We build industrial robots in small series and sell them through dealers to moulding and machine shops.
Their customers ask for a six-axis industrial robot arm on its own pedestal, to load machines and set parts down low beside them.

1. Carry 16 kg, with its centre of mass up to 100 mm ahead of the tool face and 80 mm off its axis. Carry 10 kg more of valves on the arm.
2. Reach 1,801 mm from the upright axis to the wrist centre. Set parts down 400 mm above the floor at 1,100 mm from that axis.
3. The arm's mounting face stands 1,100 mm above the floor, level with the customers' machine decks.
4. Swing ±100° about the upright axis. The wrist rolls ±300° and bends ±115°, and the tool turns ±300°.
5. Speeds: 140°/s on the three main axes, 300°/s for wrist roll and bend, 550°/s for tool turn.
6. Repeat a position within ±0.1 mm.
7. Tool face to ISO 9409-1-50-7-M6.
8. Run from our cabinet: six motor channels on a 600 V link, about 9 kW of motors, 24 V for control. Its cables end in a size 16 B power plug and a 12-pole M23 data plug.
9. Hold its pose, loaded, when power fails. Each main axis must stop safely at the end of its travel from full speed if control is lost.
10. IP65, against coolant spray.
11. A dealer's fitter changes any motor on site with hand tools, and finds each axis's zero again with a dial gauge with an 8 mm stem.
12. Arm under 280 kg, and under 900 kg with the pedestal. The pedestal fits within 1,250 mm square.
13. 300 a year. We are machine builders with our own milling, turning and assembly. Our boring head ends at 100 mm, and the deburring vibrator takes only small and medium pieces.

---

## Loads at full stretch

I number the axes A1 (upright) to A6 (tool turn). The rest load on the shoulder, A2, is within 1% of its worst with everything level and in line. The payload then hangs 680 + 671 + 158 + 100 = 1,609 mm out: 157 N × 1.609 m = 253 N m. With estimated masses, the forearm and its motors add 235 N m, the wrist 140, the link arm 87 and the valves 55, about 770 N m in all.

The elbow, A3, holds 146 N m of payload and about 67 of wrist. At the wrist the load's centre is √(258² + 80²) = 270 mm from the axis: 42 N m, and about 46 with the head.

## Getting over the pedestal's edge

The reach is 450 + 680 + √(670² + 35²) = 1,801 mm. The first 450 mm lie in the column, so the shoulder stands well forward.

| Choice | Taken | Alternative | Why it loses |
|---|---|---|---|
| Shoulder | 450 mm ahead of A1 | 200 mm ahead, longer arms | With the link 45° down, its underside clears the top plate's edge by about 35 mm instead of 210 |
| A1 to A3 | motor in line with a cycloidal reducer | hollow reducer, motor beside it | Cables could pass through the middle, but this needs another gear stage, and ±100° does not call for it |
| Gravity | motor alone | spring balancer | 770 N m is within A2's 900 N m rating |
| Wrist motors | behind the elbow | in the wrist | Three motors of 2.5 kg, 0.89 m further forward, add 66 N m at the elbow, and wires would cross turning joints |
| Moving bodies | cored aluminium castings | steel weldments | At equal mass a 10 mm wall becomes about 3 mm, and every seat and boss has to be welded on |

## Six drives against their loads

Torques are in N m. The motor column is rated torque times ratio, before losses.

| Axis | At rest | Motor | Reducer | Speed | Motor rpm |
|---|---|---|---|---|---|
| A1 | 0 | 1,080 | 1,225 | 156°/s | 3,120 |
| A2 | 770 | 1,089 | 1,225 | 156°/s | 3,146 |
| A3 | 213 | 567 | 412 | 156°/s | 3,276 |
| A4 | 46 | 89 | 51 | 330°/s | 4,070 |
| A5 | 46 | 89 | 53 | 330°/s | 4,070 |
| A6 | 13 | 60 | 33 | 615°/s | 5,125 |

After losses I rate A1 and A2 at 900 N m, with 2,400 at peak. Their motors may turn at 4,500 rpm and the wrist's run at 5,200.

The reducers' own bearings carry the tilt. A1's sees 770 N m + 961 N × 0.45 m = 1.2 kN m at rest, before the column's own weight. The supplier still has to confirm the tilting ratings.

## A link arm held from one side

The link arm hangs on the right of column and forearm, so both reducers bolt to one face of it. The price is twist, most of all when A1 accelerates. A closed box resists it, and the walls thicken toward the open scoops at the hubs. I estimate about 40 MPa there at A1's peak, still to be tested.

Ten M12 screws on a 108 mm circle hold each main output. At 59 kN each and friction of 0.12 they carry 3.8 kN m against 2.4. Hard 24 mm washers spread each screw's load to about 190 MPa on the aluminium; an 18 mm head alone would press with over 500.

## A wrist without wires

Three nested shafts, 32, 20 and 10 mm across, run from the motors to the wrist. Two motors drive the outer tubes by T5 belts, 25 to 37 teeth. The third drives the inner rod through a splined sleeve. Strain wave reducers of 50:1 sit at the joints. Mitre gears turn the corners, and one short belt in the head carries A6's drive forward.

The shafts lie 35 mm below the elbow axis, so A3's 20 mm pinion shank passes 9 mm above the outer tube, and the pinion's thicker hub clears it by about 5 mm.

## Stopping, holding, finding zero

Every motor has a brake that closes without power. A2's must hold 770 / 121 = 6.4 N m.

On A1 to A3 a cast lug meets a polyurethane buffer 2° past the range. At peak torque the drives push with 17, 22 and 10 kN. A1's swing brings an estimated 600 J into a 157 cm³ buffer, or 3.8 J/cm³.

A2 ends 45° down, which is enough for point 2. The link arm would strike the top plate at about 73°, and a range to 70° would leave the buffer 1°, or 2 mm, to give. At 45° the buffer meets the lug at 47° and has 26°, which is 49 mm at its radius of 109 mm. The swing brings 280 J. With no help from the brake, the arm's weight adds 770 N m × 0.33 rad = 250 J while the 60 mm buffer gives 36 mm, or 19°. I assume a shear modulus of 7 MPa, low for 90 Shore A: squeezed so far, its 75 cm³ take up 7.6 J/cm³, or 570 J, against 530. The motor's rotor brings about 120 J more, so the buffer gives 38 mm and the arm stops at about 67°. Squeezed by 36 mm, the buffer already pushes with about 7 MPa × (1/0.4² − 0.4) × 1,257 mm² = 51 kN, over twice the motor's 22. Whether lug, block and pins stand that has to be worked out.

A motor that still pushes at its 2,400 N m peak, with about 120 J in its rotor, squeezes the buffer by 48 mm. The arm then stops at about 72°, with some 200 kN on the lug, which is not safe. So A1 to A3 each need a limit switch that cuts the motor's power without the control's help. With it, the test must show that the last 6° are enough.

Each axis has a small cartridge that takes the dial gauge's 8 mm stem over a cone on the next link.

## Cables round the pillar

The power and resolver trunks loop inside a sheet drum round the base, then rise into a hood on the column. A hose runs on along the link arm and over the elbow to the four arm motors. The connectors sit in two sealed boxes at the rear of the foot.

## Materials and processes at 300 a year

| Pieces | Material | Process | What it asks |
|---|---|---|---|
| Column, link arm, arm housing, wrist bodies, boxes | A356 | sand casting, then milling or turning | draft, core openings, machined seats |
| Base frame | ductile iron | sand casting, milling | may be heavy, as it does not move |
| Floor and top plates | S235 | flame cutting | robot's seat faced after welding |
| Pedestal shell | S235, 8 mm | laser, bending | two equal halves |
| Drum | DC01, 2 mm | laser, rolling | lapped seams |
| Motor plate, wrist covers | 6061-T6 | milling | flat stock, two sides |
| Belt pulleys | 6061-T6 | turning from toothed bar | separate steel rims |
| Shafts, coupling sleeve, tool flange | 42CrMo4 | turning | hardened lands under the wrist's seals |
| Stop blocks | S235 | flame cutting, milling | square buffer faces |

The large pilots, 104 to 186 mm, are beyond the boring head, so they are milled and gauged. Where a joint's angle matters, it has one round fit and a diamond pin, so two close fits never fight. Motors, reducers, bearings, seals, belts and mitre gears are bought.

## Building and servicing

The pedestal is welded and its seat faced. Base, A1 reducer and column follow, then the A2 drive and link arm. The forearm is built on a bench with its rear end up, and the wrist separately. A ring in the forearm holds the shafts on the axis while the wrist slides on. The harness goes in before the drum's front halves close.

Each motor draws straight off its seat. A belt motor's pulley has a conical nose, which slides into the slack belt.

## Check against the brief

1. Payload: met at rest by the table, though A4's reducer has only 5 N m to spare; reducer tilt to be confirmed. The torques over a working cycle have yet to be worked out.
2. Reach: met, 1,801 mm. With the link 45° down, the forearm 70° down and the tool pointing straight down, the tool face is 295 mm above the floor at 1,127 mm.
3. Mounting height: met, 1,100 mm.
4. Travel: met, ±114° swing, ±350° roll and turn, ±130° bend.
5. Speeds: met by motor speed, 156, 330 and 615°/s.
6. Repeatability: to be tested.
7. Tool face: met, seven M6 threads and a 6 mm pin hole on a 50 mm circle, 63 mm rim, 31.5 mm bore.
8. Cabinet: met, 9.05 kW of motors and both connectors.
9. Brakes and all stops: to be tested at full load and speed. By the sum above, A2's lower buffer stops the link arm at about 67°, 6° short of the top plate, if the motor no longer pushes. Against a pushing motor: missed, until the limit switches are in.
10. IP65: to be tested. The drum keeps a 2 mm gap under the column, so the cables inside must be sealed themselves.
11. Service: zero finding provided on all six axes, motor changes on all but A2 and A3; to be tried on the first build. Motor changes on A2 and A3: missed. These motors take their brakes with them, and the arm would drop on the fitter. Each of these joints needs a bolt-on lock that holds its 770 or 213 N m without the motor, at whatever angle a dead motor has left it; its seats on the castings have to be worked out. At the wrist it is enough to take the load off first, which leaves about 4 N m.
12. Mass and size: met by estimate, 246 kg and 758 kg; the top plate is 1,100 mm across.
13. Volume: castings and machining suit it. Base frame, column, link arm, arm housing, pedestal plates and shells, and drum sheets do not fit the vibrator, so some edges are deburred by hand.

The wide top plate costs travel: A2 could go 70° down without touching it, but ends at 45° so that its buffer has room to give. A2's lower buffer also stands slightly proud of the shoulder, because swing and weight together, an estimated 530 J, already put 7.1 J/cm³ into its 75 cm³.

## Locks and limit switches still to come

The locks under point 11 and the limit switches under point 9 aren't yet in the model that follows. They hold up its release.

design.py (build123d, millimetres) builds the pieces and their assembly, and ends with product, the parts list, where each made piece names the folder of its shop programs. Its other words: bodies: what moves as one, the first standing still; joins: how the copies of a body hold; joints: a tree, each at 0 in the pose drawn; couples: gears, screws, belts and cables; cables: drawn only; order: each copy with the way it comes from, and how far; show: about six seconds of the product at work; stands: false if it is held, hung or bolted down; mounted: what a wall, door or bench holds; in_place: wound, tied or threaded where it sits; yearly: how many are made in a year; spec: the ratings, loads, sizes and flows of such a product; drives: what moves each axis; tools: tool points with their payload; unit: two parts of one bought reducer or screw. Part 1 of 5:

FILE: design.py
"""Six-axis shelf robot for 16 kg, reach 1,801 mm, on its pedestal."""

import functools
import math
from collections import namedtuple

from build123d import *


# ---------------------------------------------------------------- axes and pose
PEDESTAL_H = 1100
SHOULDER_X, SHOULDER_Z = 450, 475
LINK_L, FOREARM_L, FOREARM_DROP, HAND_L = 680, 670, 35, 158
A1_ZERO, A1_POSE, A2_POSE, A3_POSE = 270, -71, -49, 106  # A1 from the foot's front lobe; A2 and A3 are positive downward
A1_RANGE, A2_RANGE, A3_RANGE = (-114, 114), (-110, 45), (-130, 154)
A4_RANGE, A5_RANGE, A6_RANGE = (-350, 350), (-130, 130), (-350, 350)

# Each link has x ahead, y to the robot's left and z up.
BASE = Pos(0, 0, PEDESTAL_H)
COLUMN = BASE * Rot(0, 0, A1_ZERO + A1_POSE)
LINK = COLUMN * Pos(SHOULDER_X, 0, SHOULDER_Z) * Rot(0, A2_POSE, 0)
ARM = LINK * Pos(LINK_L, 0, 0) * Rot(0, A3_POSE, 0)
WRIST = ARM * Pos(FOREARM_L, 0, -FOREARM_DROP)
AHEAD, BACK, LEFT, RIGHT, UP, DOWN = (1, 0, 0), (-1, 0, 0), (0, 1, 0), (0, -1, 0), (0, 0, 1), (0, 0, -1)

PITCH = {3: 0.5, 4: 0.7, 5: 0.8, 6: 1, 8: 1.25, 10: 1.5, 12: 1.75, 16: 2, 20: 2.5, 40: 1.5}
CLEAR = {3: 3.4, 4: 4.5, 5: 5.5, 6: 6.6, 8: 9, 10: 11, 12: 13.5, 20: 22}
HEAD_D = {3: 5.5, 4: 7, 5: 8.5, 6: 10, 8: 13, 10: 16, 12: 18}
WASHER = {10: (10.5, 20, 2), 12: (13, 24, 2.5)}  # ISO 7089, 300 HV, under the screws that carry A1 to A3
DRAFT, DRILL_POINT, PRESS = 1.5, 140, 0.03
GRIP, SLIP = 0.005, 0.01  # on the radius; only one ring of a bearing is pressed, and the other slips into its seat
SEAL_PRESS = 0.2  # a shaft seal's rubber case is so much larger than its H8 seat, DIN 3760
SPIGOT_PLAY = 0.02  # pilots are H7, and the play comes off the spigot
WRIST_DOWEL, COVER_DOWEL, PLATE_DOWEL, DOWEL_DEPTH, PLATE_DOWEL_DEPTH = (4, 12), (4, 12), (5, 16), 6.5, 9
OUTPUT_DOWEL_L, OUTPUT_DOWEL_DEPTH = 20, 10  # in the outputs of A1 to A3
CORD, GROOVE_W, GROOVE_DEPTH = 3, 4, 2.3  # O-rings in a face, squeezed 23%
MAIN_RING, FLANGE_RING, LINK_RINGS = 140, 170, (70, 45)  # their bores

# how: "drill", "tap" or "ream". The spots lie on the face or the screw's seat, way points out of it; head: (d, height) of a counterbore over it.
Holes = namedtuple("Holes", "name how d depth way spots blind head", defaults=(False, None))
# A joint has one round fit, a pilot or a dowel, and is clocked by a diamond pin, which bears only across the line to that fit
Diamond = namedtuple("Diamond", "d length shank land width play press")


def clocking_pin(d, length, shank):
    """A diamond pin that lets the distance to the round fit differ by 0.09. Its shank is r6 in H7, so it cannot turn."""
    return Diamond(d, length, shank, d / 6, 0.75 * d, 0.03, 0.02)


def facing(way, origin=(0, 0, 0)):
    """The plane through origin that looks along way."""
    return Plane(origin, x_dir=LEFT if way in (AHEAD, BACK) else None if way[0] else AHEAD, z_dir=way)


def polar(r, angle):
    return r * math.cos(math.radians(angle)), r * math.sin(math.radians(angle))


def around(plane, d, angles):
    """Points on a pitch circle d of the plane."""
    return [plane.from_local_coords(polar(d / 2, a)) for a in angles]


def spaced(count, first=0):
    return [first + 360 * k / count for k in range(count)]


def oil_port(seat, gear, r, k):
    """A tapped hole from radius r into the bottom of a reducer's pocket, between case screw k and the next."""
    angle, depth = CASE_ANGLES[k] + CASE_ANGLES[1] / 2, gear.pilot_l - 1
    axis, spot = seat.offset(-depth).origin, seat.from_local_coords((*polar(r, angle), -depth))
    return Holes("oil port", "tap", 10, r - gear.pilot_d / 2 + 4, tuple((spot - axis).normalized()), [spot], True)


def wrist_dowel(way, spot, through=0):
    """The reamed hole by which a joint of the wrist is clocked."""
    return Holes("dowel", "ream", WRIST_DOWEL[0], through or DOWEL_DEPTH, way, [Vector(spot)], not through)


def gauge_cone(way, spot, d=3):
    """The cone in whose bottom the dial gauge's feeler finds an axis's zero."""
    return Holes("gauge cone", "drill", d, 0.3, way, [Vector(spot)], True)


def earth_hole(way, *spots, head=None):
    """The thread for an earth terminal; its seat is kept free of paint."""
    return Holes("earth screws", "tap", 5, 10, way, [Vector(spot) for spot in spots], True, head)


def mark_plane(seat, axis):
    """The face of a mastering plate's ear, with x toward the cartridge."""
    return Plane(seat.origin, x_dir=seat.from_local_coords(polar(1, MARKS[axis].angle)) - seat.origin, z_dir=seat.z_dir)


def ear_holes(seat, axis, way):
    screws, dowels = ([mark_plane(seat, axis).from_local_coords((MARKS[axis].screw_r, side * y)) for side in (-1, 1)] for y in (MARK_SCREW_Y, MARK_DOWEL_Y))
    return [Holes("mastering plate's screws", "tap", 5, 12, way, screws, True), Holes("mastering plate's dowels", "ream", MARK_DOWEL[0], DOWEL_DEPTH, way, dowels, True)]


def barrel(x, r, rows, z=0):
    """Loft rows that close a link as a barrel of radius r about a cross axis at x, z: (angle, y0, y1, fullness) each."""
    return [(x + polar(r, a)[0], y0, y1, z - polar(r, a)[1], z + polar(r, a)[1], n, n) for a, y0, y1, n in rows]


# ---------------------------------------------------------------- bought drives inside
Motor = namedtuple("Motor", "flange flange_t flats corners length boss_d pilot_d pcd screw shaft_d shaft_l")
MAIN_MOTOR = Motor(155, 14, 150, 148, 225, 34, 130, 165, 10, 32, 58)
ELBOW_MOTOR = Motor(126, 12, 130, 122, 192, 30, 110, 130, 8, 24, 50)
WRIST_MOTOR = Motor(70, 8, 66, 70, 166, 26, 50, 75, 5, 14, 30)
MOTOR_BOSS_H, MOTOR_PILOT_H, MOTOR_COLLAR = 14, 3, 10
MOTOR_SEAL = (34, 48, 7)  # keeps the gear oil of A1 and A2 from winding and brake, to 0.5 bar
MOTOR_KEY_W, MOTOR_KEY_H, KEY_ROOM = {32: 10, 24: 8}, 3, 0.3  # DIN 6885, by the shaft: the flanks fit, h9 in JS9, and the key's back stands clear of the hub
MOTOR_SHIFT = 2  # a wrist motor slides so far either way in its flange's slots, to tension its belt

Cycloid = namedtuple("Cycloid", "flange_d flange_t pilot_d pilot_l body_d body_h out_d out_h case_pcd case_screw out_pcd out_screw out_count dowel bore gear_d ratio")
MAIN_GEAR = Cycloid(221, 22, 186, 24, 176, 42, 150, 55, 204, 10, 108, 12, 10, 8, 50, 28, 121)
ELBOW_GEAR = Cycloid(159, 18, 133, 20, 124, 34, 104, 44, 146, 6, 76, 10, 8, 6, 34, 19.6, 126)
CASE_ANGLES = spaced(16)
OUTPUT_SEAL_W = 5.5  # the output's lip seal has its back flush with the case, and its open side to the oil
WHEEL_INSET, WHEEL_W = 2, 9  # the cranks' wheels lie so far inside the case's pilot, and the input pinion meshes over their whole width

# End stops: a steel block on the reducer's flange backs two buffers, which a cast lug meets squarely just past the range. Case screws hold it down, and a hardened dowel and a diamond pin take the blow.
# At full speed and stretch the swing of A1 brings 600 J, of A2 280 J and of A3 63 J: under 4 J for each cm3 of buffer. The arm's weight adds 250 J at A2's lower buffer, which makes 7 J for each cm3, so that buffer is as large as fits and stands a little proud of the shoulder
Buffer = namedtuple("Buffer", "d length stud stud_l")
# thick, drop: above and below the flange's face; r, height: the buffers' middles; wing, lug: half angles
Stop = namedtuple("Stop", "gear travel thick drop rim_r wing screws screw_seat dowel buffer r height lug")
STOPS = {
    "A1": Stop(MAIN_GEAR, A1_RANGE, 39, 10, 113, 53, range(6, 11), 20, (10, 40), Buffer(50, 80, 10, 12), 143, 14.5, 27),
    "A2": Stop(MAIN_GEAR, A2_RANGE, 49, 0, 113, 0, range(6, 11), 20, (10, 40), Buffer(40, 60, 10, 12), 109, 31, 27),
    "A3": Stop(ELBOW_GEAR, A3_RANGE, 29, 0, 81, 53, range(6, 11), 15, (6, 32), Buffer(30, 30, 8, 8), 101, 15, 17),
}
STOP_DOWEL_ANGLE, STOP_DOWEL_INSET, OVERRUN = 1.5 * CASE_ANGLES[1], 1, 2
# The stops' diamond pins have wide lands for the blow, and their play lets the holes' distance differ by 0.14
STOP_DIAMONDS = {axis: Diamond(*STOPS[axis].dowel, STOPS[axis].gear.flange_t - STOP_DOWEL_INSET, land, width, 0.1, PRESS) for axis, land, width in (("A1", 3, 7.5), ("A3", 2, 4.5))}  # A2 takes A1's

# Mastering: every axis has a cartridge in a through hole. It takes a dial gauge's 8 mm stem, whose 3 mm feeler reaches a cone on the other link.
GAUGE_D, GAUGE_L, FEELER_D, STEM_D, NOTCH_PIN_D, NOTCH_PIN_L, NOTCH_H = 6, 4, 3, 8, 5, 8, 4
GAUGE = [(FEELER_D / 2, -GAUGE_L), ((GAUGE_D + PRESS) / 2, -GAUGE_L, 0.3), ((GAUGE_D + PRESS) / 2, 0), (6, 0), (6, 9, 0.5), (STEM_D / 2, 9, 0.3), (STEM_D / 2, 2), (FEELER_D / 2, 2)]
NOTCH_PIN = [(0, -NOTCH_PIN_L), ((NOTCH_PIN_D + PRESS) / 2, -NOTCH_PIN_L, 0.4), ((NOTCH_PIN_D + PRESS) / 2, 0), (4, 0), (4, NOTCH_H, 0.4), (0, NOTCH_H)]
NOTCH_CONE = gauge_cone(UP, (0, 0, NOTCH_H), 5)
# The plates of A2 and A3 are doweled to a cast ear beside the reducer, and stay when it is changed
Mark = namedtuple("Mark", "angle screw_r ear_r r")  # from the reducer's x; to the screws and dowels, to the ear's end and to the cartridge
MARKS = {"A2": Mark(38.5, 117, 124, 155), "A3": Mark(78, 88, 96, 130)}
MARK_T, MARK_RIM, MARK_GAP, EAR_W, MARK_SCREW_Y, MARK_DOWEL_Y, MARK_DOWEL = 4, 10, 2, 48, 7, 18, (4, 10)

Wave = namedtuple("Wave", "flange_d flange_t pilot_d body_d body_h out_d out_h case_pcd out_pcd out_count cam_r dowel")
BEND_GEAR = Wave(110, 12, 64, 88, 23.5, 66, 27, 98, 52, 8, 39.5, polar(26, 0))
HAND_GEAR = Wave(90, 14, 52, 72, 37, 50, 29, 81, 22, 6, 22.5, polar(20, 22.5))
WAVE_RATIO, WAVE_PILOT_L, WAVE_SPIGOT_D = 50, 4, 12
WAVE_ANGLES = spaced(8, 22.5)
ROLL_CASE_D, ROLL_PILOT_D, ROLL_CASE_PCD, ROLL_OUT_D, ROLL_OUT_PCD, ROLL_H, ROLL_TAIL = 90, 60, 76, 110, 100, 52, 33
ROLL_OUT_ANGLES = [side + a for side in (0, 180) for a in (-42, -22, 22, 42)]

Teeth = namedtuple("Teeth", "module count tip_d angle backlash", defaults=(0,))
SPLINE_32, SPLINE_20, SPLINE_12, SPLINE_10 = (Teeth(0.6, z, d, 25) for z, d in ((51, 32), (32, 20), (18, 12), (15, 10)))
SPLINE_PLAY, SPLINE_RELIEF, RELIEF_RAMP, SPLINE_LEAD_IN, CHIP_ROOM = 0.03, 9, 4, 1.2, 2
Pulley = namedtuple("Pulley", "count tip_d")
T5_24, T5_25, T5_37 = Pulley(24, 37.35), Pulley(25, 38.95), Pulley(37, 58.05)
T5_GAP, T5_DEPTH, T5_FLANK = 2.96, 1.25, 25  # the groove for a T5 belt, DIN 7721, form SE
Mitre = namedtuple("Mitre", "module count face bore hub_d back")
BIG_MITRE, SMALL_MITRE = Mitre(1.5, 28, 7, 25, 35, 29), Mitre(1.25, 20, 5, 8, 16, 21)
MITRE_PIN_D, MITRE_PIN_AT, MITRE_SEAT_R = 3, 17, BIG_MITRE.bore / 2 - 0.02
MITRE_BACKLASH, SHIM_T = 0.04, 0.3  # each pair is set by one shim, chosen from 0.1 to 0.5
MITRE_HOLES = [Holes("set screw", "tap", 3, 5.5, way, [Vector(way) * BIG_MITRE.hub_d / 2 + (0, 0, 24.5)]) for way in (AHEAD, LEFT)]
B6002, B6005, B6700, B6704, B6800, B6806, B6908 = (15, 32, 9), (25, 47, 12), (10, 15, 4), (20, 27, 4), (10, 19, 5), (30, 42, 7), (40, 62, 12)  # bore, outside, width

# ---------------------------------------------------------------- pedestal
TOP_D, TOP_T, FLOOR_W, FLOOR_T = 1100, 35, 850, 25
PEDESTAL_EDGE = 1.5  # the chamfer on the flame-cut edges that a hand meets
SHELL_W, SHELL_FACET, SHELL_T, SHELL_R = 620, 130, 8, 10
TOP_SEAT_D, TOP_SEAT_Z, TOP_SEAT_EDGE = 600, TOP_T - 2, 0.5  # the robot's seat is faced after welding
SHELL_H = PEDESTAL_H - TOP_SEAT_Z - FLOOR_T
FOOT_PCD, FOOT_ANGLES, FOOT_PIN_ANGLES = 500, spaced(3, A1_ZERO), (A1_ZERO + 9, A1_ZERO + 129)
TOP_RIM_HOLES, TOP_RIM_HOLE_D, TOP_CABLE_D = around(Plane.XY, 1000, spaced(12, 15)), 52, 160
FLOOR_HOLES, FLOOR_HOLE_D, FLOOR_WINDOW_D = [(x * 365, y * 365) for x in (-1, 1) for y in (-1, 1)], 40, 320
# The foot and the mastering post each stand on a round dowel and a diamond pin
LOCATOR = (12, 40)
LOCATOR_DIAMOND = Diamond(*LOCATOR, LOCATOR[1] / 2, 2, 9, 0.02, PRESS)
TOP_HOLES = [
    Holes("foot bolts", "tap", 20, TOP_SEAT_Z, UP, around(Plane.XY.offset(TOP_SEAT_Z), FOOT_PCD, FOOT_ANGLES)),
    Holes("foot dowels", "ream", LOCATOR[0], LOCATOR[1] / 2, UP, around(Plane.XY.offset(TOP_SEAT_Z), FOOT_PCD, FOOT_PIN_ANGLES), True),
    earth_hole(UP, (150, 240, TOP_SEAT_Z)),
]

# ---------------------------------------------------------------- base
FOOT_ROWS = [(0, 285, 241, 75), (22, 283, 239, 75), (32, 277, 236.5, 83), (41, 266, 232, 100), (50, 240, 224, 140)]  # height, to a lobe's tip, to a side, lobe radius
FOOT_H, FOOT_SEAT, FOOT_REAR, BASE_H = 50, 30, 244, 337
FOOT_DISH = [(33, 226, 100), (FOOT_H + 1, 218, 144)]  # round each bolt: height, radius of its back, width
PILLAR = [(0, 40), (140, 40), (140, 49), (128, 52, -12), (117, BASE_H), (0, BASE_H)]
BASE_HOLLOW = [(0, -50), (204, -50), (207, -3), (204, 35, -10), (116, 36, -10), (106, 268, -20), (88, 297, -12), (0, 297)]
BASE_RIB_T, BASE_RIB_ANGLES = 12, spaced(6, 30)
A1_SEAT = Plane((0, 0, BASE_H), x_dir=LEFT, z_dir=UP)
DRUM_R, DRUM_T, DRUM_TOP, SEAM_SCREWS_Z = 215, 2, 404, (135, 315)
# The rear panel, stays with the boxes and the trunks; the two halves come off to lay the cable loop and to change the oil.
DrumSheet = namedtuple("DrumSheet", "r start end band")  # angles from x
OUTER_HALF, INNER_HALF, DRUM_PANEL = DrumSheet(DRUM_R, -92.7, 58.7, (-92.7, 58.7)), DrumSheet(DRUM_R - DRUM_T, 121, 274, (121, 267)), DrumSheet(DRUM_R - DRUM_T, 52, 120.8, (59, 120.8))
POST_D, POST_H, POST_ANGLES = 20, 275, (270, 56, 124, 90)
POST_R = DRUM_R - 2 * DRUM_T - POST_D / 2
BOX_W, BOX_H, BOX_D, BOX_WALL, BOX_FLOOR, BOX_X, BOX_Z = 116, 180, 55, 6, 6, 70, 95
BOX_SCREW_X, BOX_SCREW_Y, GLAND_Y, GLAND_HOLE_D, LID_T, GASKET_T = 28, -70, 56, 44, 4, 3
# The leads run uncut from the boxes to the motors' plugs. A trunk is a sleeve round six of them, which bundle to 24 for the resolvers and to 26 for the motors and the earth core
TRUNK_D, GLAND_D, GLAND_BORE, GLAND_L, GLAND_THREAD_L, GLAND_NUT = 28, 40, 32, 78, 13, (46, 5)
GASKET_FITTED, GASKET_SPACER_D, GASKET_HOLE_D = 2, 7, 7.2  # soft closed-cell foam; the lid is screwed down on four spacers
EARTH_SPOTS = [(34, 53), (34, 68), (-34, 53)]  # from the connector, to the trunk, to the base
BOX_PAD_W = 2 * (BOX_X + BOX_SCREW_X + 16)
LID_R, GASKET_WINDOW = 9, (BOX_W - 2 * BOX_WALL, BOX_H - 32, 4)
LID_SPOTS = [(x * (BOX_W / 2 - LID_R), y * (BOX_H / 2 - LID_R)) for x in (-1, 1) for y in (-1, 1)]
BOARD_W, BOARD_H, BOARD_T, BOARD_Y, BOARD_Z, BOARD_HOLE_D = 96, 116, 1.6, -13, 16, 3.2
BOARD_SPOTS = [(x, y) for x in (-38, 38) for y in (-44, 53)]
BOARD_SOCKETS, BOARD_INLET = [(x, y) for y in (45, 9) for x in (-30, 0, 30)], (0, -52)  # a socket a resolver
POWER_CUTOUT, POWER_SPOTS = (36, 86), [(x * 16, y * 51.5) for x in (-1, 1) for y in (-1, 1)]  # heavy-duty connector, size 16 B
DATA_CUTOUT, DATA_SPOTS = 20, [(x * 10, y * 10) for x in (-1, 1) for y in (-1, 1)]  # M23 flange socket
# The mastering post is a plate that is doweled to the foot and tapers up between the glands; the boxes sit on it, and it stays when they come off
A1_GAUGE_R, MASTER_T, MASTER_EDGE, MASTER_SCREWS_Z = 258, 20, 0.5, (14, 36)
MASTER_POST = [(BOX_PAD_W / 2, 4, -4), (BOX_PAD_W / 2, 46, -10), (41, 118, -20), (15, 386, -4)]  # half its outline
BOXES = [Plane((x, FOOT_REAR + MASTER_T, BOX_Z), x_dir=BACK, z_dir=LEFT) for x in (-BOX_X, BOX_X)]
PAD_SCREWS = [(0, z) for z in MASTER_SCREWS_Z], [(x + u, BOX_Z + BOX_SCREW_Y) for x in (-BOX_X, BOX_X) for u in (-BOX_SCREW_X, BOX_SCREW_X)]  # the post's and the boxes'
PAD_DOWELS = [(x, BOX_Z + BOX_SCREW_Y) for x in (-BOX_X, BOX_X)]
MASTER_POST_HOLES = [
    Holes("foot screws", "drill", CLEAR[8], MASTER_T, LEFT, [Vector(x, FOOT_REAR + MASTER_T, z) for x, z in PAD_SCREWS[0]]),
    Holes("notch pin", "ream", NOTCH_PIN_D, NOTCH_PIN_L + 1, UP, [Vector(0, A1_GAUGE_R, MASTER_POST[-1][1])], True),
    Holes("box screws", "drill", CLEAR[8], MASTER_T, LEFT, [Vector(x, FOOT_REAR + MASTER_T, z) for x, z in PAD_SCREWS[1]]),
    Holes("dowels", "ream", LOCATOR[0], MASTER_T, LEFT, [Vector(x, FOOT_REAR + MASTER_T, z) for x, z in PAD_DOWELS]),
]
BASE_HOLES = [
    Holes("reducer screws", "tap", 10, 26, UP, around(A1_SEAT, MAIN_GEAR.case_pcd, CASE_ANGLES), True),
    Holes("foot bolts", "drill", CLEAR[20], FOOT_SEAT, UP, around(Plane.XY.offset(FOOT_SEAT), FOOT_PCD, FOOT_ANGLES), head=(48, 21)),
    Holes("foot dowels", "ream", LOCATOR[0], FOOT_SEAT, UP, around(Plane.XY.offset(FOOT_SEAT), FOOT_PCD, FOOT_PIN_ANGLES), head=(24, 21)),
    Holes("post screws", "drill", CLEAR[8], 22, DOWN, around(Plane.XY.offset(FOOT_H - 22), 2 * POST_R, POST_ANGLES), head=(15, FOOT_H - 22)),
    Holes("screws of the mastering post and the boxes", "tap", 8, 17, LEFT, [Vector(x, FOOT_REAR, z) for row in PAD_SCREWS for x, z in row], True),
    Holes("mastering post's dowels", "ream", LOCATOR[0], LOCATOR[1] / 2, LEFT, [Vector(x, FOOT_REAR, z) for x, z in PAD_DOWELS], True),
    earth_hole(UP, (0, 160, FOOT_H - 1.5), (102, 234, FOOT_H - 7.5), head=(14, 4)),  # in the drum, and outside for the pedestal
]
A1_PORT = oil_port(A1_SEAT, MAIN_GEAR, 119, 11)  # oil is drained here, and pumped in until it shows at the column's vent
POST_HOLES = [
    Holes("foot screw", "tap", 8, 17, DOWN, [Vector(0, 0, 0)], True),
    Holes("seam screws", "tap", 6, POST_D, LEFT, [Vector(0, POST_D / 2, z - FOOT_H) for z in SEAM_SCREWS_Z]),
]
BOX_HOLES = [
    Holes("lid screws", "tap", 4, 10, UP, [Vector(x, y, BOX_D) for x, y in LID_SPOTS], True),
    Holes("board screws", "tap", 3, 8, UP, [Vector(x, y + BOARD_Y, BOARD_Z) for x, y in BOARD_SPOTS], True),
    Holes("foot screws", "drill", CLEAR[8], BOX_FLOOR - 1.5, UP, [Vector(x, BOX_SCREW_Y, BOX_FLOOR - 1.5) for x in (-BOX_SCREW_X, BOX_SCREW_X)], head=(16, 3)),
    Holes("gland", "drill", GLAND_D + 0.5, BOX_FLOOR, DOWN, [Vector(0, GLAND_Y, 0)]),
    earth_hole(UP, *((x, y, BOARD_Z) for x, y in EARTH_SPOTS)),
]

# ---------------------------------------------------------------- column
# Loft rows: x, y from, y to, z from, z to, fullness above, fullness below (2 is an ellipse).
NOSE_R = 128
COLUMN_ROWS = [
    (-137, -17, 17, 417, 492, 4, 8), (-131, -44, 44, 417, 506, 4, 8), (-117, -76, 76, 417, 521, 4.5, 8), (-88, -110, 110, 417, 538, 5, 8),
    (-50, -133, 133, 417, 556, 5, 8), (0, -143, 143, 417, 570, 5, 8), (50, -143, 143, 417, 583, 4.5, 8), (100, -135, 135, 417, 595, 4, 8),
    (175, -113, 115, 417, 610, 4, 8), (250, -86, 90, 414, 621, 4, 6), (300, -74, 73, 404, 625, 4.5, 5), (350, -70, 59, 383, 624, 5, 5),
    (400, -70, 48, 359, 617, 6, 6), (SHOULDER_X, -70, 43, SHOULDER_Z - NOSE_R, 606, 7, 7),
    *barrel(SHOULDER_X, NOSE_R, [(70, -70, 42, 7), (52, -70, 42, 7), (36, -70, 42, 7), (22, -68, 40, 7), (8, -60, 33, 7)], SHOULDER_Z),
]
COLUMN_ROOM_ROWS = [
    (-125, -20, 20, 426, 492, 4, 5), (-109, -64, 64, 426, 510, 4.5, 5), (-82, -100, 100, 426, 528, 5, 5), (-47, -122, 122, 426, 545, 5, 5),
    (0, -131, 131, 426, 558, 5, 5), (50, -131, 131, 426, 571, 4.5, 5), (100, -123, 123, 426, 583, 4, 5), (175, -101, 103, 428, 598, 4, 5),
    (250, -74, 78, 427, 609, 4, 5), (300, -62, 61, 424, 613, 4.5, 4.5), (375, -58, 42, 420, 609, 5, 4.5),
]
A1_OUT_Z, A1_MOTOR_Z, A1_PAD_D, WELL_D = BASE_H + MAIN_GEAR.out_h, 428, 204, 240
RECESS = 3  # a reducer's output stands so deep in its link
COLUMN_DISC = [(0, A1_OUT_Z - RECESS), (84, A1_OUT_Z - RECESS), (87, 400), (112, 403.5), (175, 407), (175, 412), (231, 412), (231, 423, -5), (158, 434, -30), (132, 462), (0, 462)]
GAUGE_LUG_X, GAUGE_LUG_R, GAUGE_LUG_Z, GAUGE_LUG_END = -A1_GAUGE_R, 18, (392, 426), -275
A1_LUG_Z = (347, 417)
VENT_ANGLE, VENT_SLOPE = 144, 23  # between two output screws, up to the top of the pinion's hole
VENT_WAY, VENT_SPOT = (*polar(polar(1, VENT_SLOPE)[0], VENT_ANGLE), -polar(1, VENT_SLOPE)[1]), Vector(*polar(86, VENT_ANGLE), 394)
A1_VENT = [Holes("vent", "drill", 5, 68, VENT_WAY, [VENT_SPOT]), Holes("vent plug", "tap", 6, 10, VENT_WAY, [VENT_SPOT], True)]
LINK_Y = -130  # the link arm's seats
A2_CASE_Y, A2_FLANGE_Y, A2_MOTOR_Y = LINK_Y + MAIN_GEAR.out_h, 22, 115
SHOULDER = facing(LEFT, (SHOULDER_X, 0, SHOULDER_Z))
A2_SEAT = facing(RIGHT, (SHOULDER_X, A2_CASE_Y, SHOULDER_Z)).rotated((0, sum(A2_RANGE) / 2, 0))
A2_PAD = [(0, A2_CASE_Y), (116, A2_CASE_Y), (119, -40), (0, -40)]
A2_RECESS = [(0, A2_FLANGE_Y + 3), (116, A2_FLANGE_Y + 3), (119, 90), (0, 90)]
OIL_ROOM = [(0, -110), (88, -110), (90, -70), (90, -38, -5), (114, -33, -8), (114, -3, -8), (77, 2, -5), (77, 20), (75, 60), (0, 60)]
FLANGE_D, FLANGE_T, FLANGE_PILOT_D, FLANGE_PILOT_L, FLANGE_PCD, FLANGE_BORE = 224, 18, 160, 8, 200, 116
FLANGE_ANGLES = [side + a for side in spaced(4) for a in (-12, 12)]
FLANGE_H, FLANGE_LEAD_IN, FLANGE_SEAT_L = A2_MOTOR_Y - A2_FLANGE_Y, 0.5, 23
FLANGE_ROOM = [(0, -35), (68, -35), (70, -2), (69, 62, -20), (FLANGE_BORE / 2 - 2, 80), (0, 80)]
WINDOW, WINDOW_D = (225, 515), 70  # core print and cable entry on the right
# The trunks rise side by side through a slot into the splitter, a hood in which their leads part
SPLITTER_R, SPLITTER_ANGLE, SPLITTER_Z = 191, 232, 423
SPLITTER = Plane((*polar(SPLITTER_R, SPLITTER_ANGLE), SPLITTER_Z), x_dir=(*polar(1, SPLITTER_ANGLE), 0), z_dir=UP)
SPLITTER_FLANGE, SPLITTER_HOOD, SPLITTER_H, SPLITTER_WALL = (64, 92, 10), (46, 76, 10), 90, 3
SLOT_W, SLOT_Y, SPLITTER_SCREWS = 40, 15, [(x * 24.5, y * 38.5) for x in (-1, 1) for y in (-1, 1)]  # the slot's ends and the trunks lie SLOT_Y to either side
LEAD_HOLE, DRAIN_HOLE = (296, 446), (-20, 446)
COLUMN_HOLES = [
    Holes("A1 output screws", "drill", CLEAR[12], 17, UP, around(Plane.XY.offset(A1_OUT_Z + 17), MAIN_GEAR.out_pcd, spaced(MAIN_GEAR.out_count, 18)), head=(WASHER[12][1] + 1, 20)),
    Holes("A1 dowel", "ream", MAIN_GEAR.dowel, 11, DOWN, [Vector(MAIN_GEAR.out_pcd / 2, 0, A1_OUT_Z)], True),
    Holes("A1 motor screws", "tap", 10, 19, UP, around(Plane.XY.offset(A1_MOTOR_Z), MAIN_MOTOR.pcd, spaced(4, 45)), True),
    Holes("A2 case screws", "tap", 10, 26, RIGHT, around(A2_SEAT, MAIN_GEAR.case_pcd, CASE_ANGLES), True),
    Holes("flange screws", "tap", 6, 12, LEFT, around(SHOULDER.offset(A2_FLANGE_Y), FLANGE_PCD, FLANGE_ANGLES), True),
    Holes("splitter screws", "tap", 5, 17, UP, [SPLITTER.from_local_coords(spot) for spot in SPLITTER_SCREWS]),
    Holes("gauge", "ream", GAUGE_D, GAUGE_LUG_Z[1] - GAUGE_LUG_Z[0], UP, [Vector(GAUGE_LUG_X, 0, GAUGE_LUG_Z[1] - 1)], head=(16, 3)),
    Holes("oil filler", "tap", 10, 17, UP, [Vector(SHOULDER_X, -18, 603)], head=(18, 8)),
    Holes("oil drain", "tap", 10, 14, DOWN, [Vector(SHOULDER_X, -18, 351)], head=(18, 8)),
    Holes("A2 leads", "drill", 30, 40, LEFT, [Vector(LEAD_HOLE[0], 78, LEAD_HOLE[1])]),
    Holes("drain", "drill", 28, 70, LEFT, [Vector(DRAIN_HOLE[0], 175, DRAIN_HOLE[1])]),
    Holes("bracket threads", "tap", 8, 13, LEFT, [Vector(x, 140, 498) for x in (-14, 14)], head=(16, 5)),
    earth_hole(UP, *around(Plane.XY.offset(428), 366, (211, 256)), head=(14, 6)),  # from the trunk, and to the link arm
]
A2_EAR_HOLES = ear_holes(A2_SEAT, "A2", RIGHT)
COLUMN_RINGS = [(facing(DOWN, (0, 0, A1_OUT_Z)), MAIN_RING), (Plane.XY.offset(A1_MOTOR_Z), MAIN_RING), (SHOULDER.offset(A2_FLANGE_Y), FLANGE_RING)]
FLANGE_HOLES = [
    Holes("column screws", "drill", CLEAR[6], 11, UP, around(Plane.XY.offset(11), FLANGE_PCD, FLANGE_ANGLES), head=(11, FLANGE_T - 11)),
    Holes("motor screws", "tap", 10, 19, UP, around(Plane.XY.offset(FLANGE_H), MAIN_MOTOR.pcd, spaced(4, 45)), True),
    Holes("jacking threads", "tap", 6, FLANGE_T, DOWN, around(Plane.XY, FLANGE_PCD, spaced(2, 90))),
]

# ---------------------------------------------------------------- link arm
LINK_ROWS = [
    *barrel(0, 92, [(172, -175, -156, 4), (155, -180, -153, 4), (135, -189, -152, 4), (112, -201, -151, 4), (90, -215, -151, 4)]),
    (70, -241, -151, -88, 88, 4, 4), (150, -258, -151, -83, 83, 4, 4), (340, -260, -146, -77, 77, 4, 4), (520, -254, -143, -73, 73, 4, 4), (600, -238, -141, -76, 76, 4, 4),
    *barrel(LINK_L, 80, [(90, -207, -139, 4), (68, -193, -139, 4), (45, -180, -140, 4), (25, -170, -141, 4), (8, -164, -144, 4)]),
]
# A1 twists the link. Toward each scoop the walls swell from 10 to a collar of about 25, which carries the twist from the closed box into the hub.
LINK_ROOM_ROWS = [
    (75, -222, -174, -52, 52, 3, 3), (135, -232, -172, -56, 56, 3, 3), (230, -248, -161, -68, 68, 4, 4), (340, -250, -156, -67, 67, 4, 4), (450, -246, -156, -64, 64, 4, 4),
    (545, -226, -162, -48, 48, 3, 3), (610, -214, -162, -45, 45, 3, 3),
]
SCOOPS = [(-150, 67, 68, -173), (LINK_L + 150, LINK_L - 78, 52, -161)]  # open end, centre of the round end, half width, floor
LINK_PADS, LINK_SEATS_Y = [(0, 84, MAIN_GEAR), (LINK_L, 60, ELBOW_GEAR)], (-167, -157)
LINK_LUGS_Y = {"A2": (-160, -109), "A3": (-150, -103)}
LINK_GAUGES = [(x, seat - MARK_T - MARK_GAP - NOTCH_H) for x, seat in ((MARKS["A2"].r, A2_CASE_Y), (LINK_L - MARKS["A3"].r, LINK_Y + ELBOW_GEAR.out_h))]  # x and top of the notch pins' bosses
HOSE_D, CLIP_REACH, CLIP_T = 34, 27, 1.5
LINK_CLIPS = [(100, -184), (LINK_L - 85, -176)]  # x and top of each boss; on the hose's other side stands a boss for an earth terminal
LINK_HOLES = [
    *(Holes(f"{axis} output screws", "drill", CLEAR[gear.out_screw], LINK_Y - y, RIGHT, around(facing(RIGHT, (x, y, 0)), gear.out_pcd, spaced(gear.out_count, 180 / gear.out_count)), head=(WASHER[gear.out_screw][1] + 1, 8))
      for axis, (x, _, gear), y in zip(("A2", "A3"), LINK_PADS, LINK_SEATS_Y)),
    *(Holes(f"{axis} dowel", "ream", gear.dowel, 11, LEFT, [Vector(x + gear.out_pcd / 2, LINK_Y, 0)], True) for axis, (x, _, gear) in zip(("A2", "A3"), LINK_PADS)),
    Holes("notch pins", "ream", NOTCH_PIN_D, NOTCH_PIN_L + 1, LEFT, [Vector(x, y, 0) for x, y in LINK_GAUGES], True),
    Holes("clip screws", "tap", 6, 13, RIGHT, [Vector(x, y, CLIP_REACH) for x, y in LINK_CLIPS], True, (18, 3)),
    earth_hole(RIGHT, *((x, y, -CLIP_REACH) for x, y in LINK_CLIPS), head=(18, 3)),
]

# ---------------------------------------------------------------- arm
ARM_REAR, ARM_FRONT = -135, 463
ARM_ROWS = [
    (ARM_REAR, -47, 47, -168, 98, 7, 7), (-100, -48, 48, -164, 96, 6, 6), (-60, -52, 52, -139, 87, 5, 5), (-20, -56, 56, -110, 79, 4, 4), (20, -58, 58, -98, 73, 3.5, 3.2),
    (70, -58, 58, -96, 57, 3, 2.8), (115, -58, 58, -94, 42, 2.6, 2.5), (165, -57, 57, -92, 33, 2.3, 2.3), (230, -55, 55, -90, 25, 2.1, 2.1), (320, -53, 53, -88, 18, 2, 2),
    (350, -58, 58, -93, 23, 2, 2), (385, -72, 72, -107, 37, 2, 2), (430, -74, 74, -109, 39, 2, 2), (ARM_FRONT, -72, 72, -107, 37, 2, 2),
]
ARM_ROOM_ROWS = [
    (-119, -37, 37, -157, 88, 5, 5), (-100, -39, 39, -154, 87, 5, 5), (-60, -43, 43, -128, 78, 4.5, 4.5), (-20, -47, 47, -100, 70, 4, 4), (20, -49, 49, -89, 64, 3.5, 3.2),
    (70, -49, 49, -87, 48, 3, 2.8), (115, -49, 49, -85, 33, 2.6, 2.5), (165, -49, 49, -84, 25, 2.3, 2.3), (230, -47, 47, -82, 17, 2.1, 2.1), (320, -45, 45, -80, 10, 2, 2),
    (352, -50, 50, -85, 15, 2, 2), (388, -63, 63, -98, 28, 2, 2), (408, -62, 62, -97, 27, 2, 2), (432, -51, 51, -86, 16, 2, 2), (ARM_FRONT + 40, -51, 51, -86, 16, 2, 2),
]
SHAFT_LINE = facing(AHEAD, (0, 0, -FOREARM_DROP))  # its z is the arm's x
A3_CASE_Y, A3_MOTOR_Y, A3_PAD, A3_PAD_R, A3_OPENING_D = LINK_Y + ELBOW_GEAR.out_h, 63, 134, 28, 100
A3_SEAT = facing(RIGHT, (0, A3_CASE_Y, 0)).rotated((0, -180 - sum(A3_RANGE) / 2, 0))
A3_BOSS = [(0, A3_CASE_Y), (82, A3_CASE_Y), (85, 0), (70, 28), (0, 28)]
A3_SEAL, A3_SHAFT_HOLE_D = (20, 35, 7), 24
MOTOR_PITCH, MOTOR_REAR_X, MOTOR_LOW_X = 92, -175, -147
WRIST_MOTORS = [(MOTOR_LOW_X, -FOREARM_DROP - MOTOR_PITCH), (MOTOR_REAR_X, -FOREARM_DROP + MOTOR_PITCH), (MOTOR_REAR_X, -FOREARM_DROP)]  # A4, A5, A6
BELT_CASE_X, BELT_CASE_R, BELT_CASE_WALL = -104, (34, 26), 7
PLATE_W, PLATE_Z, PLATE_R, PLATE_STEP_Z, PLATE_POCKET_R, PLATE_POCKET_X = 94, (-168, 98), 26, -73, (32, 25), -163
PLATE_PILOT_L = 12.5
A4_BEARINGS_X, PULLEY_BOSS_END = (BELT_CASE_X, -80), -63
PLATE_SCREWS, PLATE_PINS = [(y, z) for y in (-38, 38) for z in (57, 11, -83, -127)], [(-38, -8), (38, -105)]
WRIST_PILOT_D, WRIST_PCD, WRIST_ANGLES = 110, 131, spaced(12, 15)
# The wrist's spigot enters before any spline does, and a ring in the arm holds the shafts on the axis meanwhile
WRIST_SPIGOT_L, WRIST_PLAY, GUIDE_RING = 24, 0.08, (SPLINE_32.tip_d + 1, WRIST_PILOT_D - 0.3, 4)
WRIST_PILOT_L = WRIST_SPIGOT_L + GUIDE_RING[2] + 0.5
ARM_SEAM = [(72.5, 425), (76, 421.5), (76, 428.5)]
ARM_CLIPS, ARM_EYE = [(200, 52), (55, 68)], (-116, 112)  # x and top of each boss
ARM_CLIP_D, ARM_EYE_D, MANIFOLD_D, ARM_EARTH_D = 17, 26, 24, 16  # the bosses' cast ends
MANIFOLD, ARM_EARTH = (-112, 62), (170, -62, -15)  # x and z of its screw
ARM_HOLES = [
    Holes("A3 case screws", "tap", 6, 19, RIGHT, around(A3_SEAT, ELBOW_GEAR.case_pcd, CASE_ANGLES), True),
    Holes("A3 motor screws", "tap", 8, 15, LEFT, around(facing(LEFT, (0, A3_MOTOR_Y, 0)), ELBOW_MOTOR.pcd, spaced(4)), True),
    Holes("wrist screws", "tap", 5, 15, AHEAD, around(SHAFT_LINE.offset(ARM_FRONT), WRIST_PCD, WRIST_ANGLES), True),
    Holes("plate screws", "tap", 6, 13, BACK, [Vector(ARM_REAR, y, z) for y, z in PLATE_SCREWS], True),
    Holes("plate dowels", "ream", PLATE_DOWEL[0], PLATE_DOWEL_DEPTH, BACK, [Vector(ARM_REAR, y, z) for y, z in PLATE_PINS], True),
    Holes("clip screws", "tap", 6, 12, UP, [Vector(x, 0, z) for x, z in ARM_CLIPS], True, (20, 6)),
    Holes("extra load", "tap", 8, 12, UP, [Vector(ARM_EYE[0], 0, ARM_EYE[1])], True, (30, 3)),
    Holes("manifold screw", "tap", 6, 13, LEFT, [Vector(MANIFOLD[0], A3_MOTOR_Y, MANIFOLD[1])], True),
    wrist_dowel(AHEAD, around(SHAFT_LINE.offset(ARM_FRONT), WRIST_PCD, [270])[0]),
    earth_hole(RIGHT, ARM_EARTH, head=(20, 3)),
]
A3_EAR_HOLES = ear_holes(A3_SEAT, "A3", RIGHT)
A3_PORTS = [oil_port(A3_SEAT, ELBOW_GEAR, 83.5, k) for k in (4, 12)]  # drain and filler
# Plugged windows on the right, through which each belt is seen to run onto its motor's pulley, and its tension is measured
A4_WINDOW, A5_WINDOW = (Holes("belt window", "tap", 16, 22, RIGHT, [Vector(x, y, z)]) for x, y, z in ((-123, -48, -105), (-148, -PLATE_W / 2, 34)))
PLATE_HOLES = [
    Holes("arm screws, long", "drill", CLEAR[6], 30, BACK, [Vector(ARM_REAR - 30, y, z) for y, z in PLATE_SCREWS if z > PLATE_STEP_Z], head=(11, ARM_REAR - 30 - MOTOR_REAR_X)),
    Holes("arm screws, short", "drill", CLEAR[6], 5, BACK, [Vector(ARM_REAR - 5, y, z) for y, z in PLATE_SCREWS if z < PLATE_STEP_Z], head=(11, ARM_REAR - 5 - MOTOR_LOW_X)),
    Holes("dowels", "ream", PLATE_DOWEL[0], 7.5, AHEAD, [Vector(ARM_REAR, y, z) for y, z in PLATE_PINS], True),
    *(Holes(f"A{4 + k} motor screws", "tap", 5, 14 if k else 12, BACK, around(facing(BACK, (x, 0, z)), WRIST_MOTOR.pcd, spaced(4, 45)), k > 0) for k, (x, z) in enumerate(WRIST_MOTORS)),
]

# ---------------------------------------------------------------- wrist drives in the arm
# Turned pieces are (radius, height) outlines; a third number chamfers that corner, or rounds it if negative.
BELT_W, BELT_T, TEETH_FROM, TEETH_W, RIM_BORE, RIM_D, RIM_T = 12, 1.2, 17, 14, 30, 42, 1
# An arm belt runs between the rear rim of its motor's pulley and the front rim of the large one. The motor's pulley has a cone in front, which goes straight into the slack belt.
LARGE_RIM_BORE, LARGE_RIM_D, PULLEY_NOSE = 46, 62, (14, 38)
RIM_SEAT_R, LARGE_RIM_SEAT_R = RIM_BORE / 2 + PRESS, LARGE_RIM_BORE / 2 + PRESS
MOTOR_SOCKET = (MOTOR_COLLAR, WRIST_MOTOR.shaft_l)
HUB_END = WRIST_MOTOR.shaft_l + CHIP_ROOM + 3
MOTOR_PULLEY = [
    (5.2, MOTOR_COLLAR, 0.3), (12, MOTOR_COLLAR, 0.5), (12, 16), (RIM_SEAT_R, 16), (RIM_SEAT_R, TEETH_FROM), (T5_25.tip_d / 2, TEETH_FROM), (T5_25.tip_d / 2, TEETH_FROM + TEETH_W),
    PULLEY_NOSE, (4, PULLEY_NOSE[1]), (4, HUB_END), (2.25, HUB_END), (2.25, 32), (6.3, 32), (6.3, 30), (5.2, 30),
]
SLEEVE_SOCKET = (41, 55)
SLEEVE = [(5.2, MOTOR_COLLAR, 0.3), (9, MOTOR_COLLAR, 0.5), (9, 55, 0.5), (4.2, 55, 0.3), (4.2, 41), (5.3, 41), (5.3, 39), (3.75, 39), (3.75, HUB_END), (2.25, HUB_END), (2.25, 32), (6.3, 32), (6.3, 30), (5.2, 30)]
A4_TEETH_X, A5_TEETH_X = MOTOR_LOW_X + TEETH_FROM, MOTOR_REAR_X + TEETH_FROM
A4_REAR_SOCKET, A5_REAR_SOCKET = (-82, -66), (-114, -100)
A5_BEARINGS_X = (A4_TEETH_X, PLATE_POCKET_X - B6806[2])  # one on each side of the belt
A4_PULLEY = [
    (21 + SLIP, A4_TEETH_X, 0.5), (T5_37.tip_d / 2, A4_TEETH_X), (T5_37.tip_d / 2, A4_TEETH_X + TEETH_W), (LARGE_RIM_SEAT_R, A4_TEETH_X + TEETH_W),
    (LARGE_RIM_SEAT_R, A4_TEETH_X + TEETH_W + RIM_T + 1), (22.5, A4_TEETH_X + TEETH_W + RIM_T + 3), (22.5, BELT_CASE_X), (20 + GRIP, BELT_CASE_X), (20 + GRIP, -66, 0.8),
    (15.2, -66, 0.3), (15.2, -82), (16.3, -82), (16.3, -84), (11.5, -84), (11.5, -98), (17.5, -98), (17.5, -123), (21 + SLIP, -123),
]
A5_PULLEY = [
    (10.5, A5_BEARINGS_X[1], 0.5), (15 + GRIP, A5_BEARINGS_X[1], 0.5), (15 + GRIP, PLATE_POCKET_X), (16.8, PLATE_POCKET_X), (16.8, A5_TEETH_X), (T5_37.tip_d / 2, A5_TEETH_X),
    (T5_37.tip_d / 2, A5_TEETH_X + TEETH_W), (LARGE_RIM_SEAT_R, A5_TEETH_X + TEETH_W), (LARGE_RIM_SEAT_R, A5_TEETH_X + TEETH_W + RIM_T + 1, 0.5), (16.8, A5_TEETH_X + TEETH_W + RIM_T + 1),
    (16.8, A4_TEETH_X), (15 + GRIP, A4_TEETH_X), (15 + GRIP, -100, 0.8),
    (9.2, -100, 0.3), (9.2, -114), (10.3, -114), (10.3, -116), (8, -116), (8, -118), (10.5, -118),
]
PULLEY_SPACER = (20.05, 23, A4_BEARINGS_X[1] - A4_BEARINGS_X[0] - B6908[2])  # radii, length
ROLL_SEAT_X = -195  # from here on, x counts from the wrist centre
NECK_X = ROLL_SEAT_X + ROLL_H
A4_SOCKET, A5_SOCKET, A6_SOCKET = (ROLL_SEAT_X - ROLL_TAIL, ROLL_SEAT_X - ROLL_TAIL + 18), (NECK_X + 4, NECK_X + 20), (-112, -98)
# Each tube is bonded into its pulley, and slides in a greased socket at the wrist, CHIP_ROOM short of the floor; A4 enters first, then A5, then A6.
# The A6 rod floats in greased sockets, ROD_FLOAT short of each floor: its motor draws off it with the sleeve, and the rod stays in the arm.
# A sealed bearing is bonded into each tube at mid-length, centred on a mandrel, and steadies the ground shaft within: A6 whirls above 9,000 rpm.
STEADY_X, STEADY_PLAY, BOND_GAP, ROD_FLOAT = 230, 0.04, 0.2, 0.5
Shaft = namedtuple("Shaft", "spline bore start end spline_l")
A4_SHAFT = Shaft(SPLINE_32, B6704[1] + BOND_GAP, A4_REAR_SOCKET[0] - CHIP_ROOM, FOREARM_L + A4_SOCKET[1], 27)
A5_SHAFT = Shaft(SPLINE_20, B6700[1] + BOND_GAP, A5_REAR_SOCKET[0] - CHIP_ROOM, FOREARM_L + A5_SOCKET[1], 18)
A6_SHAFT = Shaft(SPLINE_10, 0, MOTOR_REAR_X + SLEEVE_SOCKET[0] - CHIP_ROOM + ROD_FLOAT, FOREARM_L + A6_SOCKET[1] + CHIP_ROOM - ROD_FLOAT, 17)

# ---------------------------------------------------------------- wrist
HOUSING_X = ARM_FRONT - FOREARM_L
SPIGOT_X, SPIGOT_R, A4_GAUGE_R = HOUSING_X - WRIST_SPIGOT_L, (WRIST_PILOT_D - WRIST_PLAY) / 2, 58

HOUSING = [
    (49, SPIGOT_X, 0.5), (SPIGOT_R, SPIGOT_X, 1.5), (SPIGOT_R, HOUSING_X), (71, HOUSING_X, 0.8), (71, ROLL_SEAT_X, 1), (60.5, ROLL_SEAT_X), (60.5, NECK_X - 1, 0.5), (55.6, NECK_X - 1, 0.3), (55.6, ROLL_SEAT_X),
    (ROLL_PILOT_D / 2, ROLL_SEAT_X, 0.5), (ROLL_PILOT_D / 2, HOUSING_X - 5, 0.5), (49, HOUSING_X - 5),
]
HOUSING_HOLES = [
    Holes("arm screws", "drill", CLEAR[5], ROLL_SEAT_X - HOUSING_X, DOWN, around(Plane.XY.offset(HOUSING_X), WRIST_PCD, WRIST_ANGLES)),
    Holes("reducer screws", "drill", CLEAR[5], ROLL_SEAT_X - HOUSING_X + 5, DOWN, around(Plane.XY.offset(HOUSING_X - 5), ROLL_CASE_PCD, WAVE_ANGLES)),
    wrist_dowel(DOWN, (0, -WRIST_PCD / 2, HOUSING_X), ROLL_SEAT_X - HOUSING_X),
    gauge_cone(UP, (0, A4_GAUGE_R, NECK_X - 1)),
]
WRIST_LINE = facing(AHEAD)
NECK_HALF, NECK_R, NECK_SEAT_X, RIB_HALF, NECK_CUTTER_R = 30, 34, -131, 9, 5
NECK = [(0, NECK_X), (61, NECK_X), (61, -122, -3), (43, -120, -12), (NECK_R, -100, -20), (NECK_R, -15), (0, -15)]
NECK_HUB = [(0, -NECK_HALF), (55.5, -NECK_HALF), (55.5, -15, -3), (40, -8, -6), (39, NECK_HALF), (0, NECK_HALF)]
NECK_RIB = [(-125, 25), (-76, 25), (-82, 31), (-125, 59)]
NECK_PLUG_X, NECK_BOSS_D, NECK_PLUG_Z, NECK_FLAT_Z = -122, 14, -51, 44
NECK_GAUGE_X = NECK_SEAT_X  # A4's cartridge and its cap stay behind the head when A5 lies on its stop
NECK_STEPS = [(NECK_GAUGE_X, 1), (NECK_PLUG_X, -1)]  # face and side of the steps in the flange
GEAR_ROOM_D, GEAR_ROOM_Y, GEAR_BORE_D, GEAR_BORE_X, BUMPER_X = 50, 19.5, 45, -16.5, -70
NECK_HOLES = [
    Holes("A4 output screws", "drill", CLEAR[5], NECK_SEAT_X - NECK_X, BACK, around(WRIST_LINE.offset(NECK_X), ROLL_OUT_PCD, ROLL_OUT_ANGLES)),
    Holes("jacking thread", "tap", 8, 24, BACK, [Vector(NECK_X, 0, NECK_PLUG_Z)]),
    Holes("A5 case screws", "tap", 4, 9.5, RIGHT, around(facing(RIGHT, (0, -NECK_HALF, 0)), BEND_GEAR.case_pcd, WAVE_ANGLES), True),
    Holes("upper bumper", "drill", 5, 5, UP, [Vector(BUMPER_X, 0, NECK_R)], True),
    Holes("lower bumper", "drill", 5, 5, DOWN, [Vector(BUMPER_X, 0, -NECK_R)], True),
    Holes("gauge", "ream", GAUGE_D, NECK_GAUGE_X - NECK_X, BACK, [Vector(NECK_X, 0, A4_GAUGE_R)]),
    wrist_dowel(BACK, (NECK_X, ROLL_OUT_PCD / 2, 0)),
]
# The gear rooms of neck and fork are half filled with gear oil, ISO VG 150. Each has a filler, a drain, and a lip seal on every shaft that leaves it
NECK_PORTS = [Holes("oil port", "tap", 10, 17, way, [Vector(0, 6, 0) + Vector(way) * 40]) for way in (UP, DOWN)]
FORK_PORTS = [Holes("oil port", "tap", 10, 31, way, [Vector(99, 0, 0) + Vector(way) * 44]) for way in (UP, DOWN)]
A5_SEAL, SMALL_SEAL, SPACER_RING = (30, 42, 7), (12, 16, 3), (44, 1.5)
# The lips run on lands that are induction hardened and plunge ground, and climb onto them over a ramp of 15 degrees.
LAND_R, LIP_RAMP, A5_LAND_X, A5_RAMP = SMALL_SEAL[0] / 2, (0.3, 1.2), -54, (0.5, 2)  # a ramp's rise and length
SEAL_RING = (14, 18.9, 1.5)  # pushes the A6 pinion's seal home, and keeps it on its shoulder
FRONT_BEARING_X, REAR_BEARING_X = -BIG_MITRE.back - B6005[2], A5_SOCKET[0] + 0.1  # with end play to the A4 reducer's spigot
A6_BEARINGS_X = (-62, -SMALL_MITRE.back - B6800[2])
SEAL_RING_X = A6_BEARINGS_X[0] - SEAL_RING[2]
SEAL_FLOOR_X, A5_SHANK_R, A5_BORE = SEAL_RING_X - SMALL_SEAL[2] - 0.1, A5_SEAL[0] / 2 - A5_RAMP[0], 15  # the shank passes through the lip without touching it
A5_PINION = [
    (9.2, REAR_BEARING_X, 0.3), (12.5 + GRIP, REAR_BEARING_X, 0.5), (12.5 + GRIP, REAR_BEARING_X + B6005[2]), (A5_SHANK_R, REAR_BEARING_X + B6005[2], 0.4), (A5_SHANK_R, A5_LAND_X - A5_RAMP[1]),
    (A5_SEAL[0] / 2, A5_LAND_X), (A5_SEAL[0] / 2, FRONT_BEARING_X), (12.5 + GRIP, FRONT_BEARING_X), (12.5 + GRIP, -BIG_MITRE.back), (MITRE_SEAT_R, 0.5 - BIG_MITRE.back), (MITRE_SEAT_R, -18, 0.5),
    (9.5 + SLIP, -18, 0.3), (9.5 + SLIP, SEAL_RING_X), (SMALL_SEAL[1] / 2, SEAL_RING_X, 0.5), (SMALL_SEAL[1] / 2, SEAL_FLOOR_X), (A5_BORE / 2, SEAL_FLOOR_X),
    (A5_BORE / 2, A5_SOCKET[1] + CHIP_ROOM), (10.3, A5_SOCKET[1] + CHIP_ROOM), (10.3, A5_SOCKET[1]), (9.2, A5_SOCKET[1]),
]
A6_LAND = (-72, A6_BEARINGS_X[0] - LIP_RAMP[1])
A6_PINION = [
    (4.2, A6_SOCKET[0], 0.3), (7, A6_SOCKET[0], 0.5), (7, A6_LAND[0]), (LAND_R, A6_LAND[0]), (LAND_R, A6_LAND[1]), (LAND_R - LIP_RAMP[0], A6_BEARINGS_X[0]), (5, A6_BEARINGS_X[0]),
    (5, -SMALL_MITRE.back - 0.1, 0.3), (3.99, -SMALL_MITRE.back - 0.1), (3.99, -10, 0.5), (0, -10), (0, -94), (3, -94), (3, -96), (5.3, -96), (5.3, A6_SOCKET[1]), (4.2, A6_SOCKET[1]),
]
SPACER_X, SPACER_RING_X = REAR_BEARING_X + B6005[2], -58
OUTER_SPACER = [
    (21, SPACER_X), (23.45, SPACER_X), (23.45, SPACER_RING_X - 1.1), (22.35, SPACER_RING_X - 1.1), (22.35, SPACER_RING_X + 1.1), (23.45, SPACER_RING_X + 1.1), (23.45, FRONT_BEARING_X), (21, FRONT_BEARING_X, 0.5),
]
INNER_SPACER = (5.05, 6.35, A6_BEARINGS_X[1] - A6_BEARINGS_X[0] - B6800[2])
CROSS_X, CARTRIDGE_D, COLLAR_D, COLLAR_END, SUPPORT_Y, CARTRIDGE_END = 79, 28, 33.5, 33.5, 34, 42
CROSS_LAND = (SMALL_MITRE.back + B6800[2], CARTRIDGE_END - B6800[2])  # the shaft's shoulder between the inner rings takes the pulley screw's pull; the cartridge's land is 0.1 shorter
CARTRIDGE = [  # the fork's support bearing floats on its end
    (9.5 + SLIP, SMALL_MITRE.back, 0.3), ((CARTRIDGE_D + PRESS) / 2, SMALL_MITRE.back, 0.6), ((CARTRIDGE_D + PRESS) / 2, NECK_HALF + SHIM_T), (COLLAR_D / 2, NECK_HALF + SHIM_T), (COLLAR_D / 2, COLLAR_END),
    (14.99, COLLAR_END), (14.99, CARTRIDGE_END, 0.5), (9.5 + SLIP, CARTRIDGE_END, 0.3), (9.5 + SLIP, CROSS_LAND[1] - 0.1), (8, CROSS_LAND[1] - 0.1), (8, CROSS_LAND[0], 0.3), (9.5 + SLIP, CROSS_LAND[0]),
]
CROSS_END, KEY_W, KEY_L, KEY_DEPTH, KEYWAY_R = 51.5, 3, 8, 1.8, 6.4  # parallel key, DIN 6885
CROSS_SHAFT = [
    (0, 10), (3.99, 10, 0.5), (3.99, SMALL_MITRE.back + 0.1), (5, SMALL_MITRE.back + 0.1, 0.3), (5, CROSS_LAND[0]), (LAND_R, CROSS_LAND[0]),
    (LAND_R, CROSS_LAND[1] - LIP_RAMP[1]), (LAND_R - LIP_RAMP[0], CROSS_LAND[1]), (5, CROSS_LAND[1]), (5, CROSS_END, 0.4), (0, CROSS_END),
]
CROSS_HOLES = [Holes("pulley screw", "tap", 4, 10, UP, [Vector(0, 0, CROSS_END)], True), Holes("cross pin", "ream", MITRE_PIN_D, 8, AHEAD, [Vector(4, 0, MITRE_PIN_AT)])]
A6_PINION_HOLES = [Holes("cross pin", "ream", MITRE_PIN_D, 8, AHEAD, [Vector(4, 0, -MITRE_PIN_AT)])]
WRIST_TEETH, WRIST_BELT_W, PULLEY_SEAT = (44, 55), 10, 52
WRIST_PULLEY = [
    (5.01, CARTRIDGE_END), (6.4, CARTRIDGE_END), (6.4, 43), (RIM_SEAT_R, 43), (RIM_SEAT_R, WRIST_TEETH[0]), (T5_24.tip_d / 2, WRIST_TEETH[0]), (T5_24.tip_d / 2, WRIST_TEETH[1]),
    (RIM_SEAT_R, WRIST_TEETH[1]), (RIM_SEAT_R, 56), (7.5, 56), (7.5, PULLEY_SEAT), (5.01, PULLEY_SEAT),
]
HEAD_R, HEAD_X, HEAD_CORNER_R, HEAD_CORNER_Z, NOSE_D = 62, 113, 18, 25, 88
CHEEK_IN, CHEEK_OUT, COVER_OUT, COVER_EDGE_R, CAP_D, CAP_T = 31.5, 50, 63, 10, 84, 7
FORK_SWING_R, FORK_CLEAR, CHEEK_BORE_D, HAND_BORE_D, HAND_BORE_X = 60, 37, 113, 30, 64
BELT_POCKET_R, BELT_POCKET_Y, DRIVE_POCKET_D, SUPPORT_BORE_D = 22.5, (41.5, 58.5), 90, 38
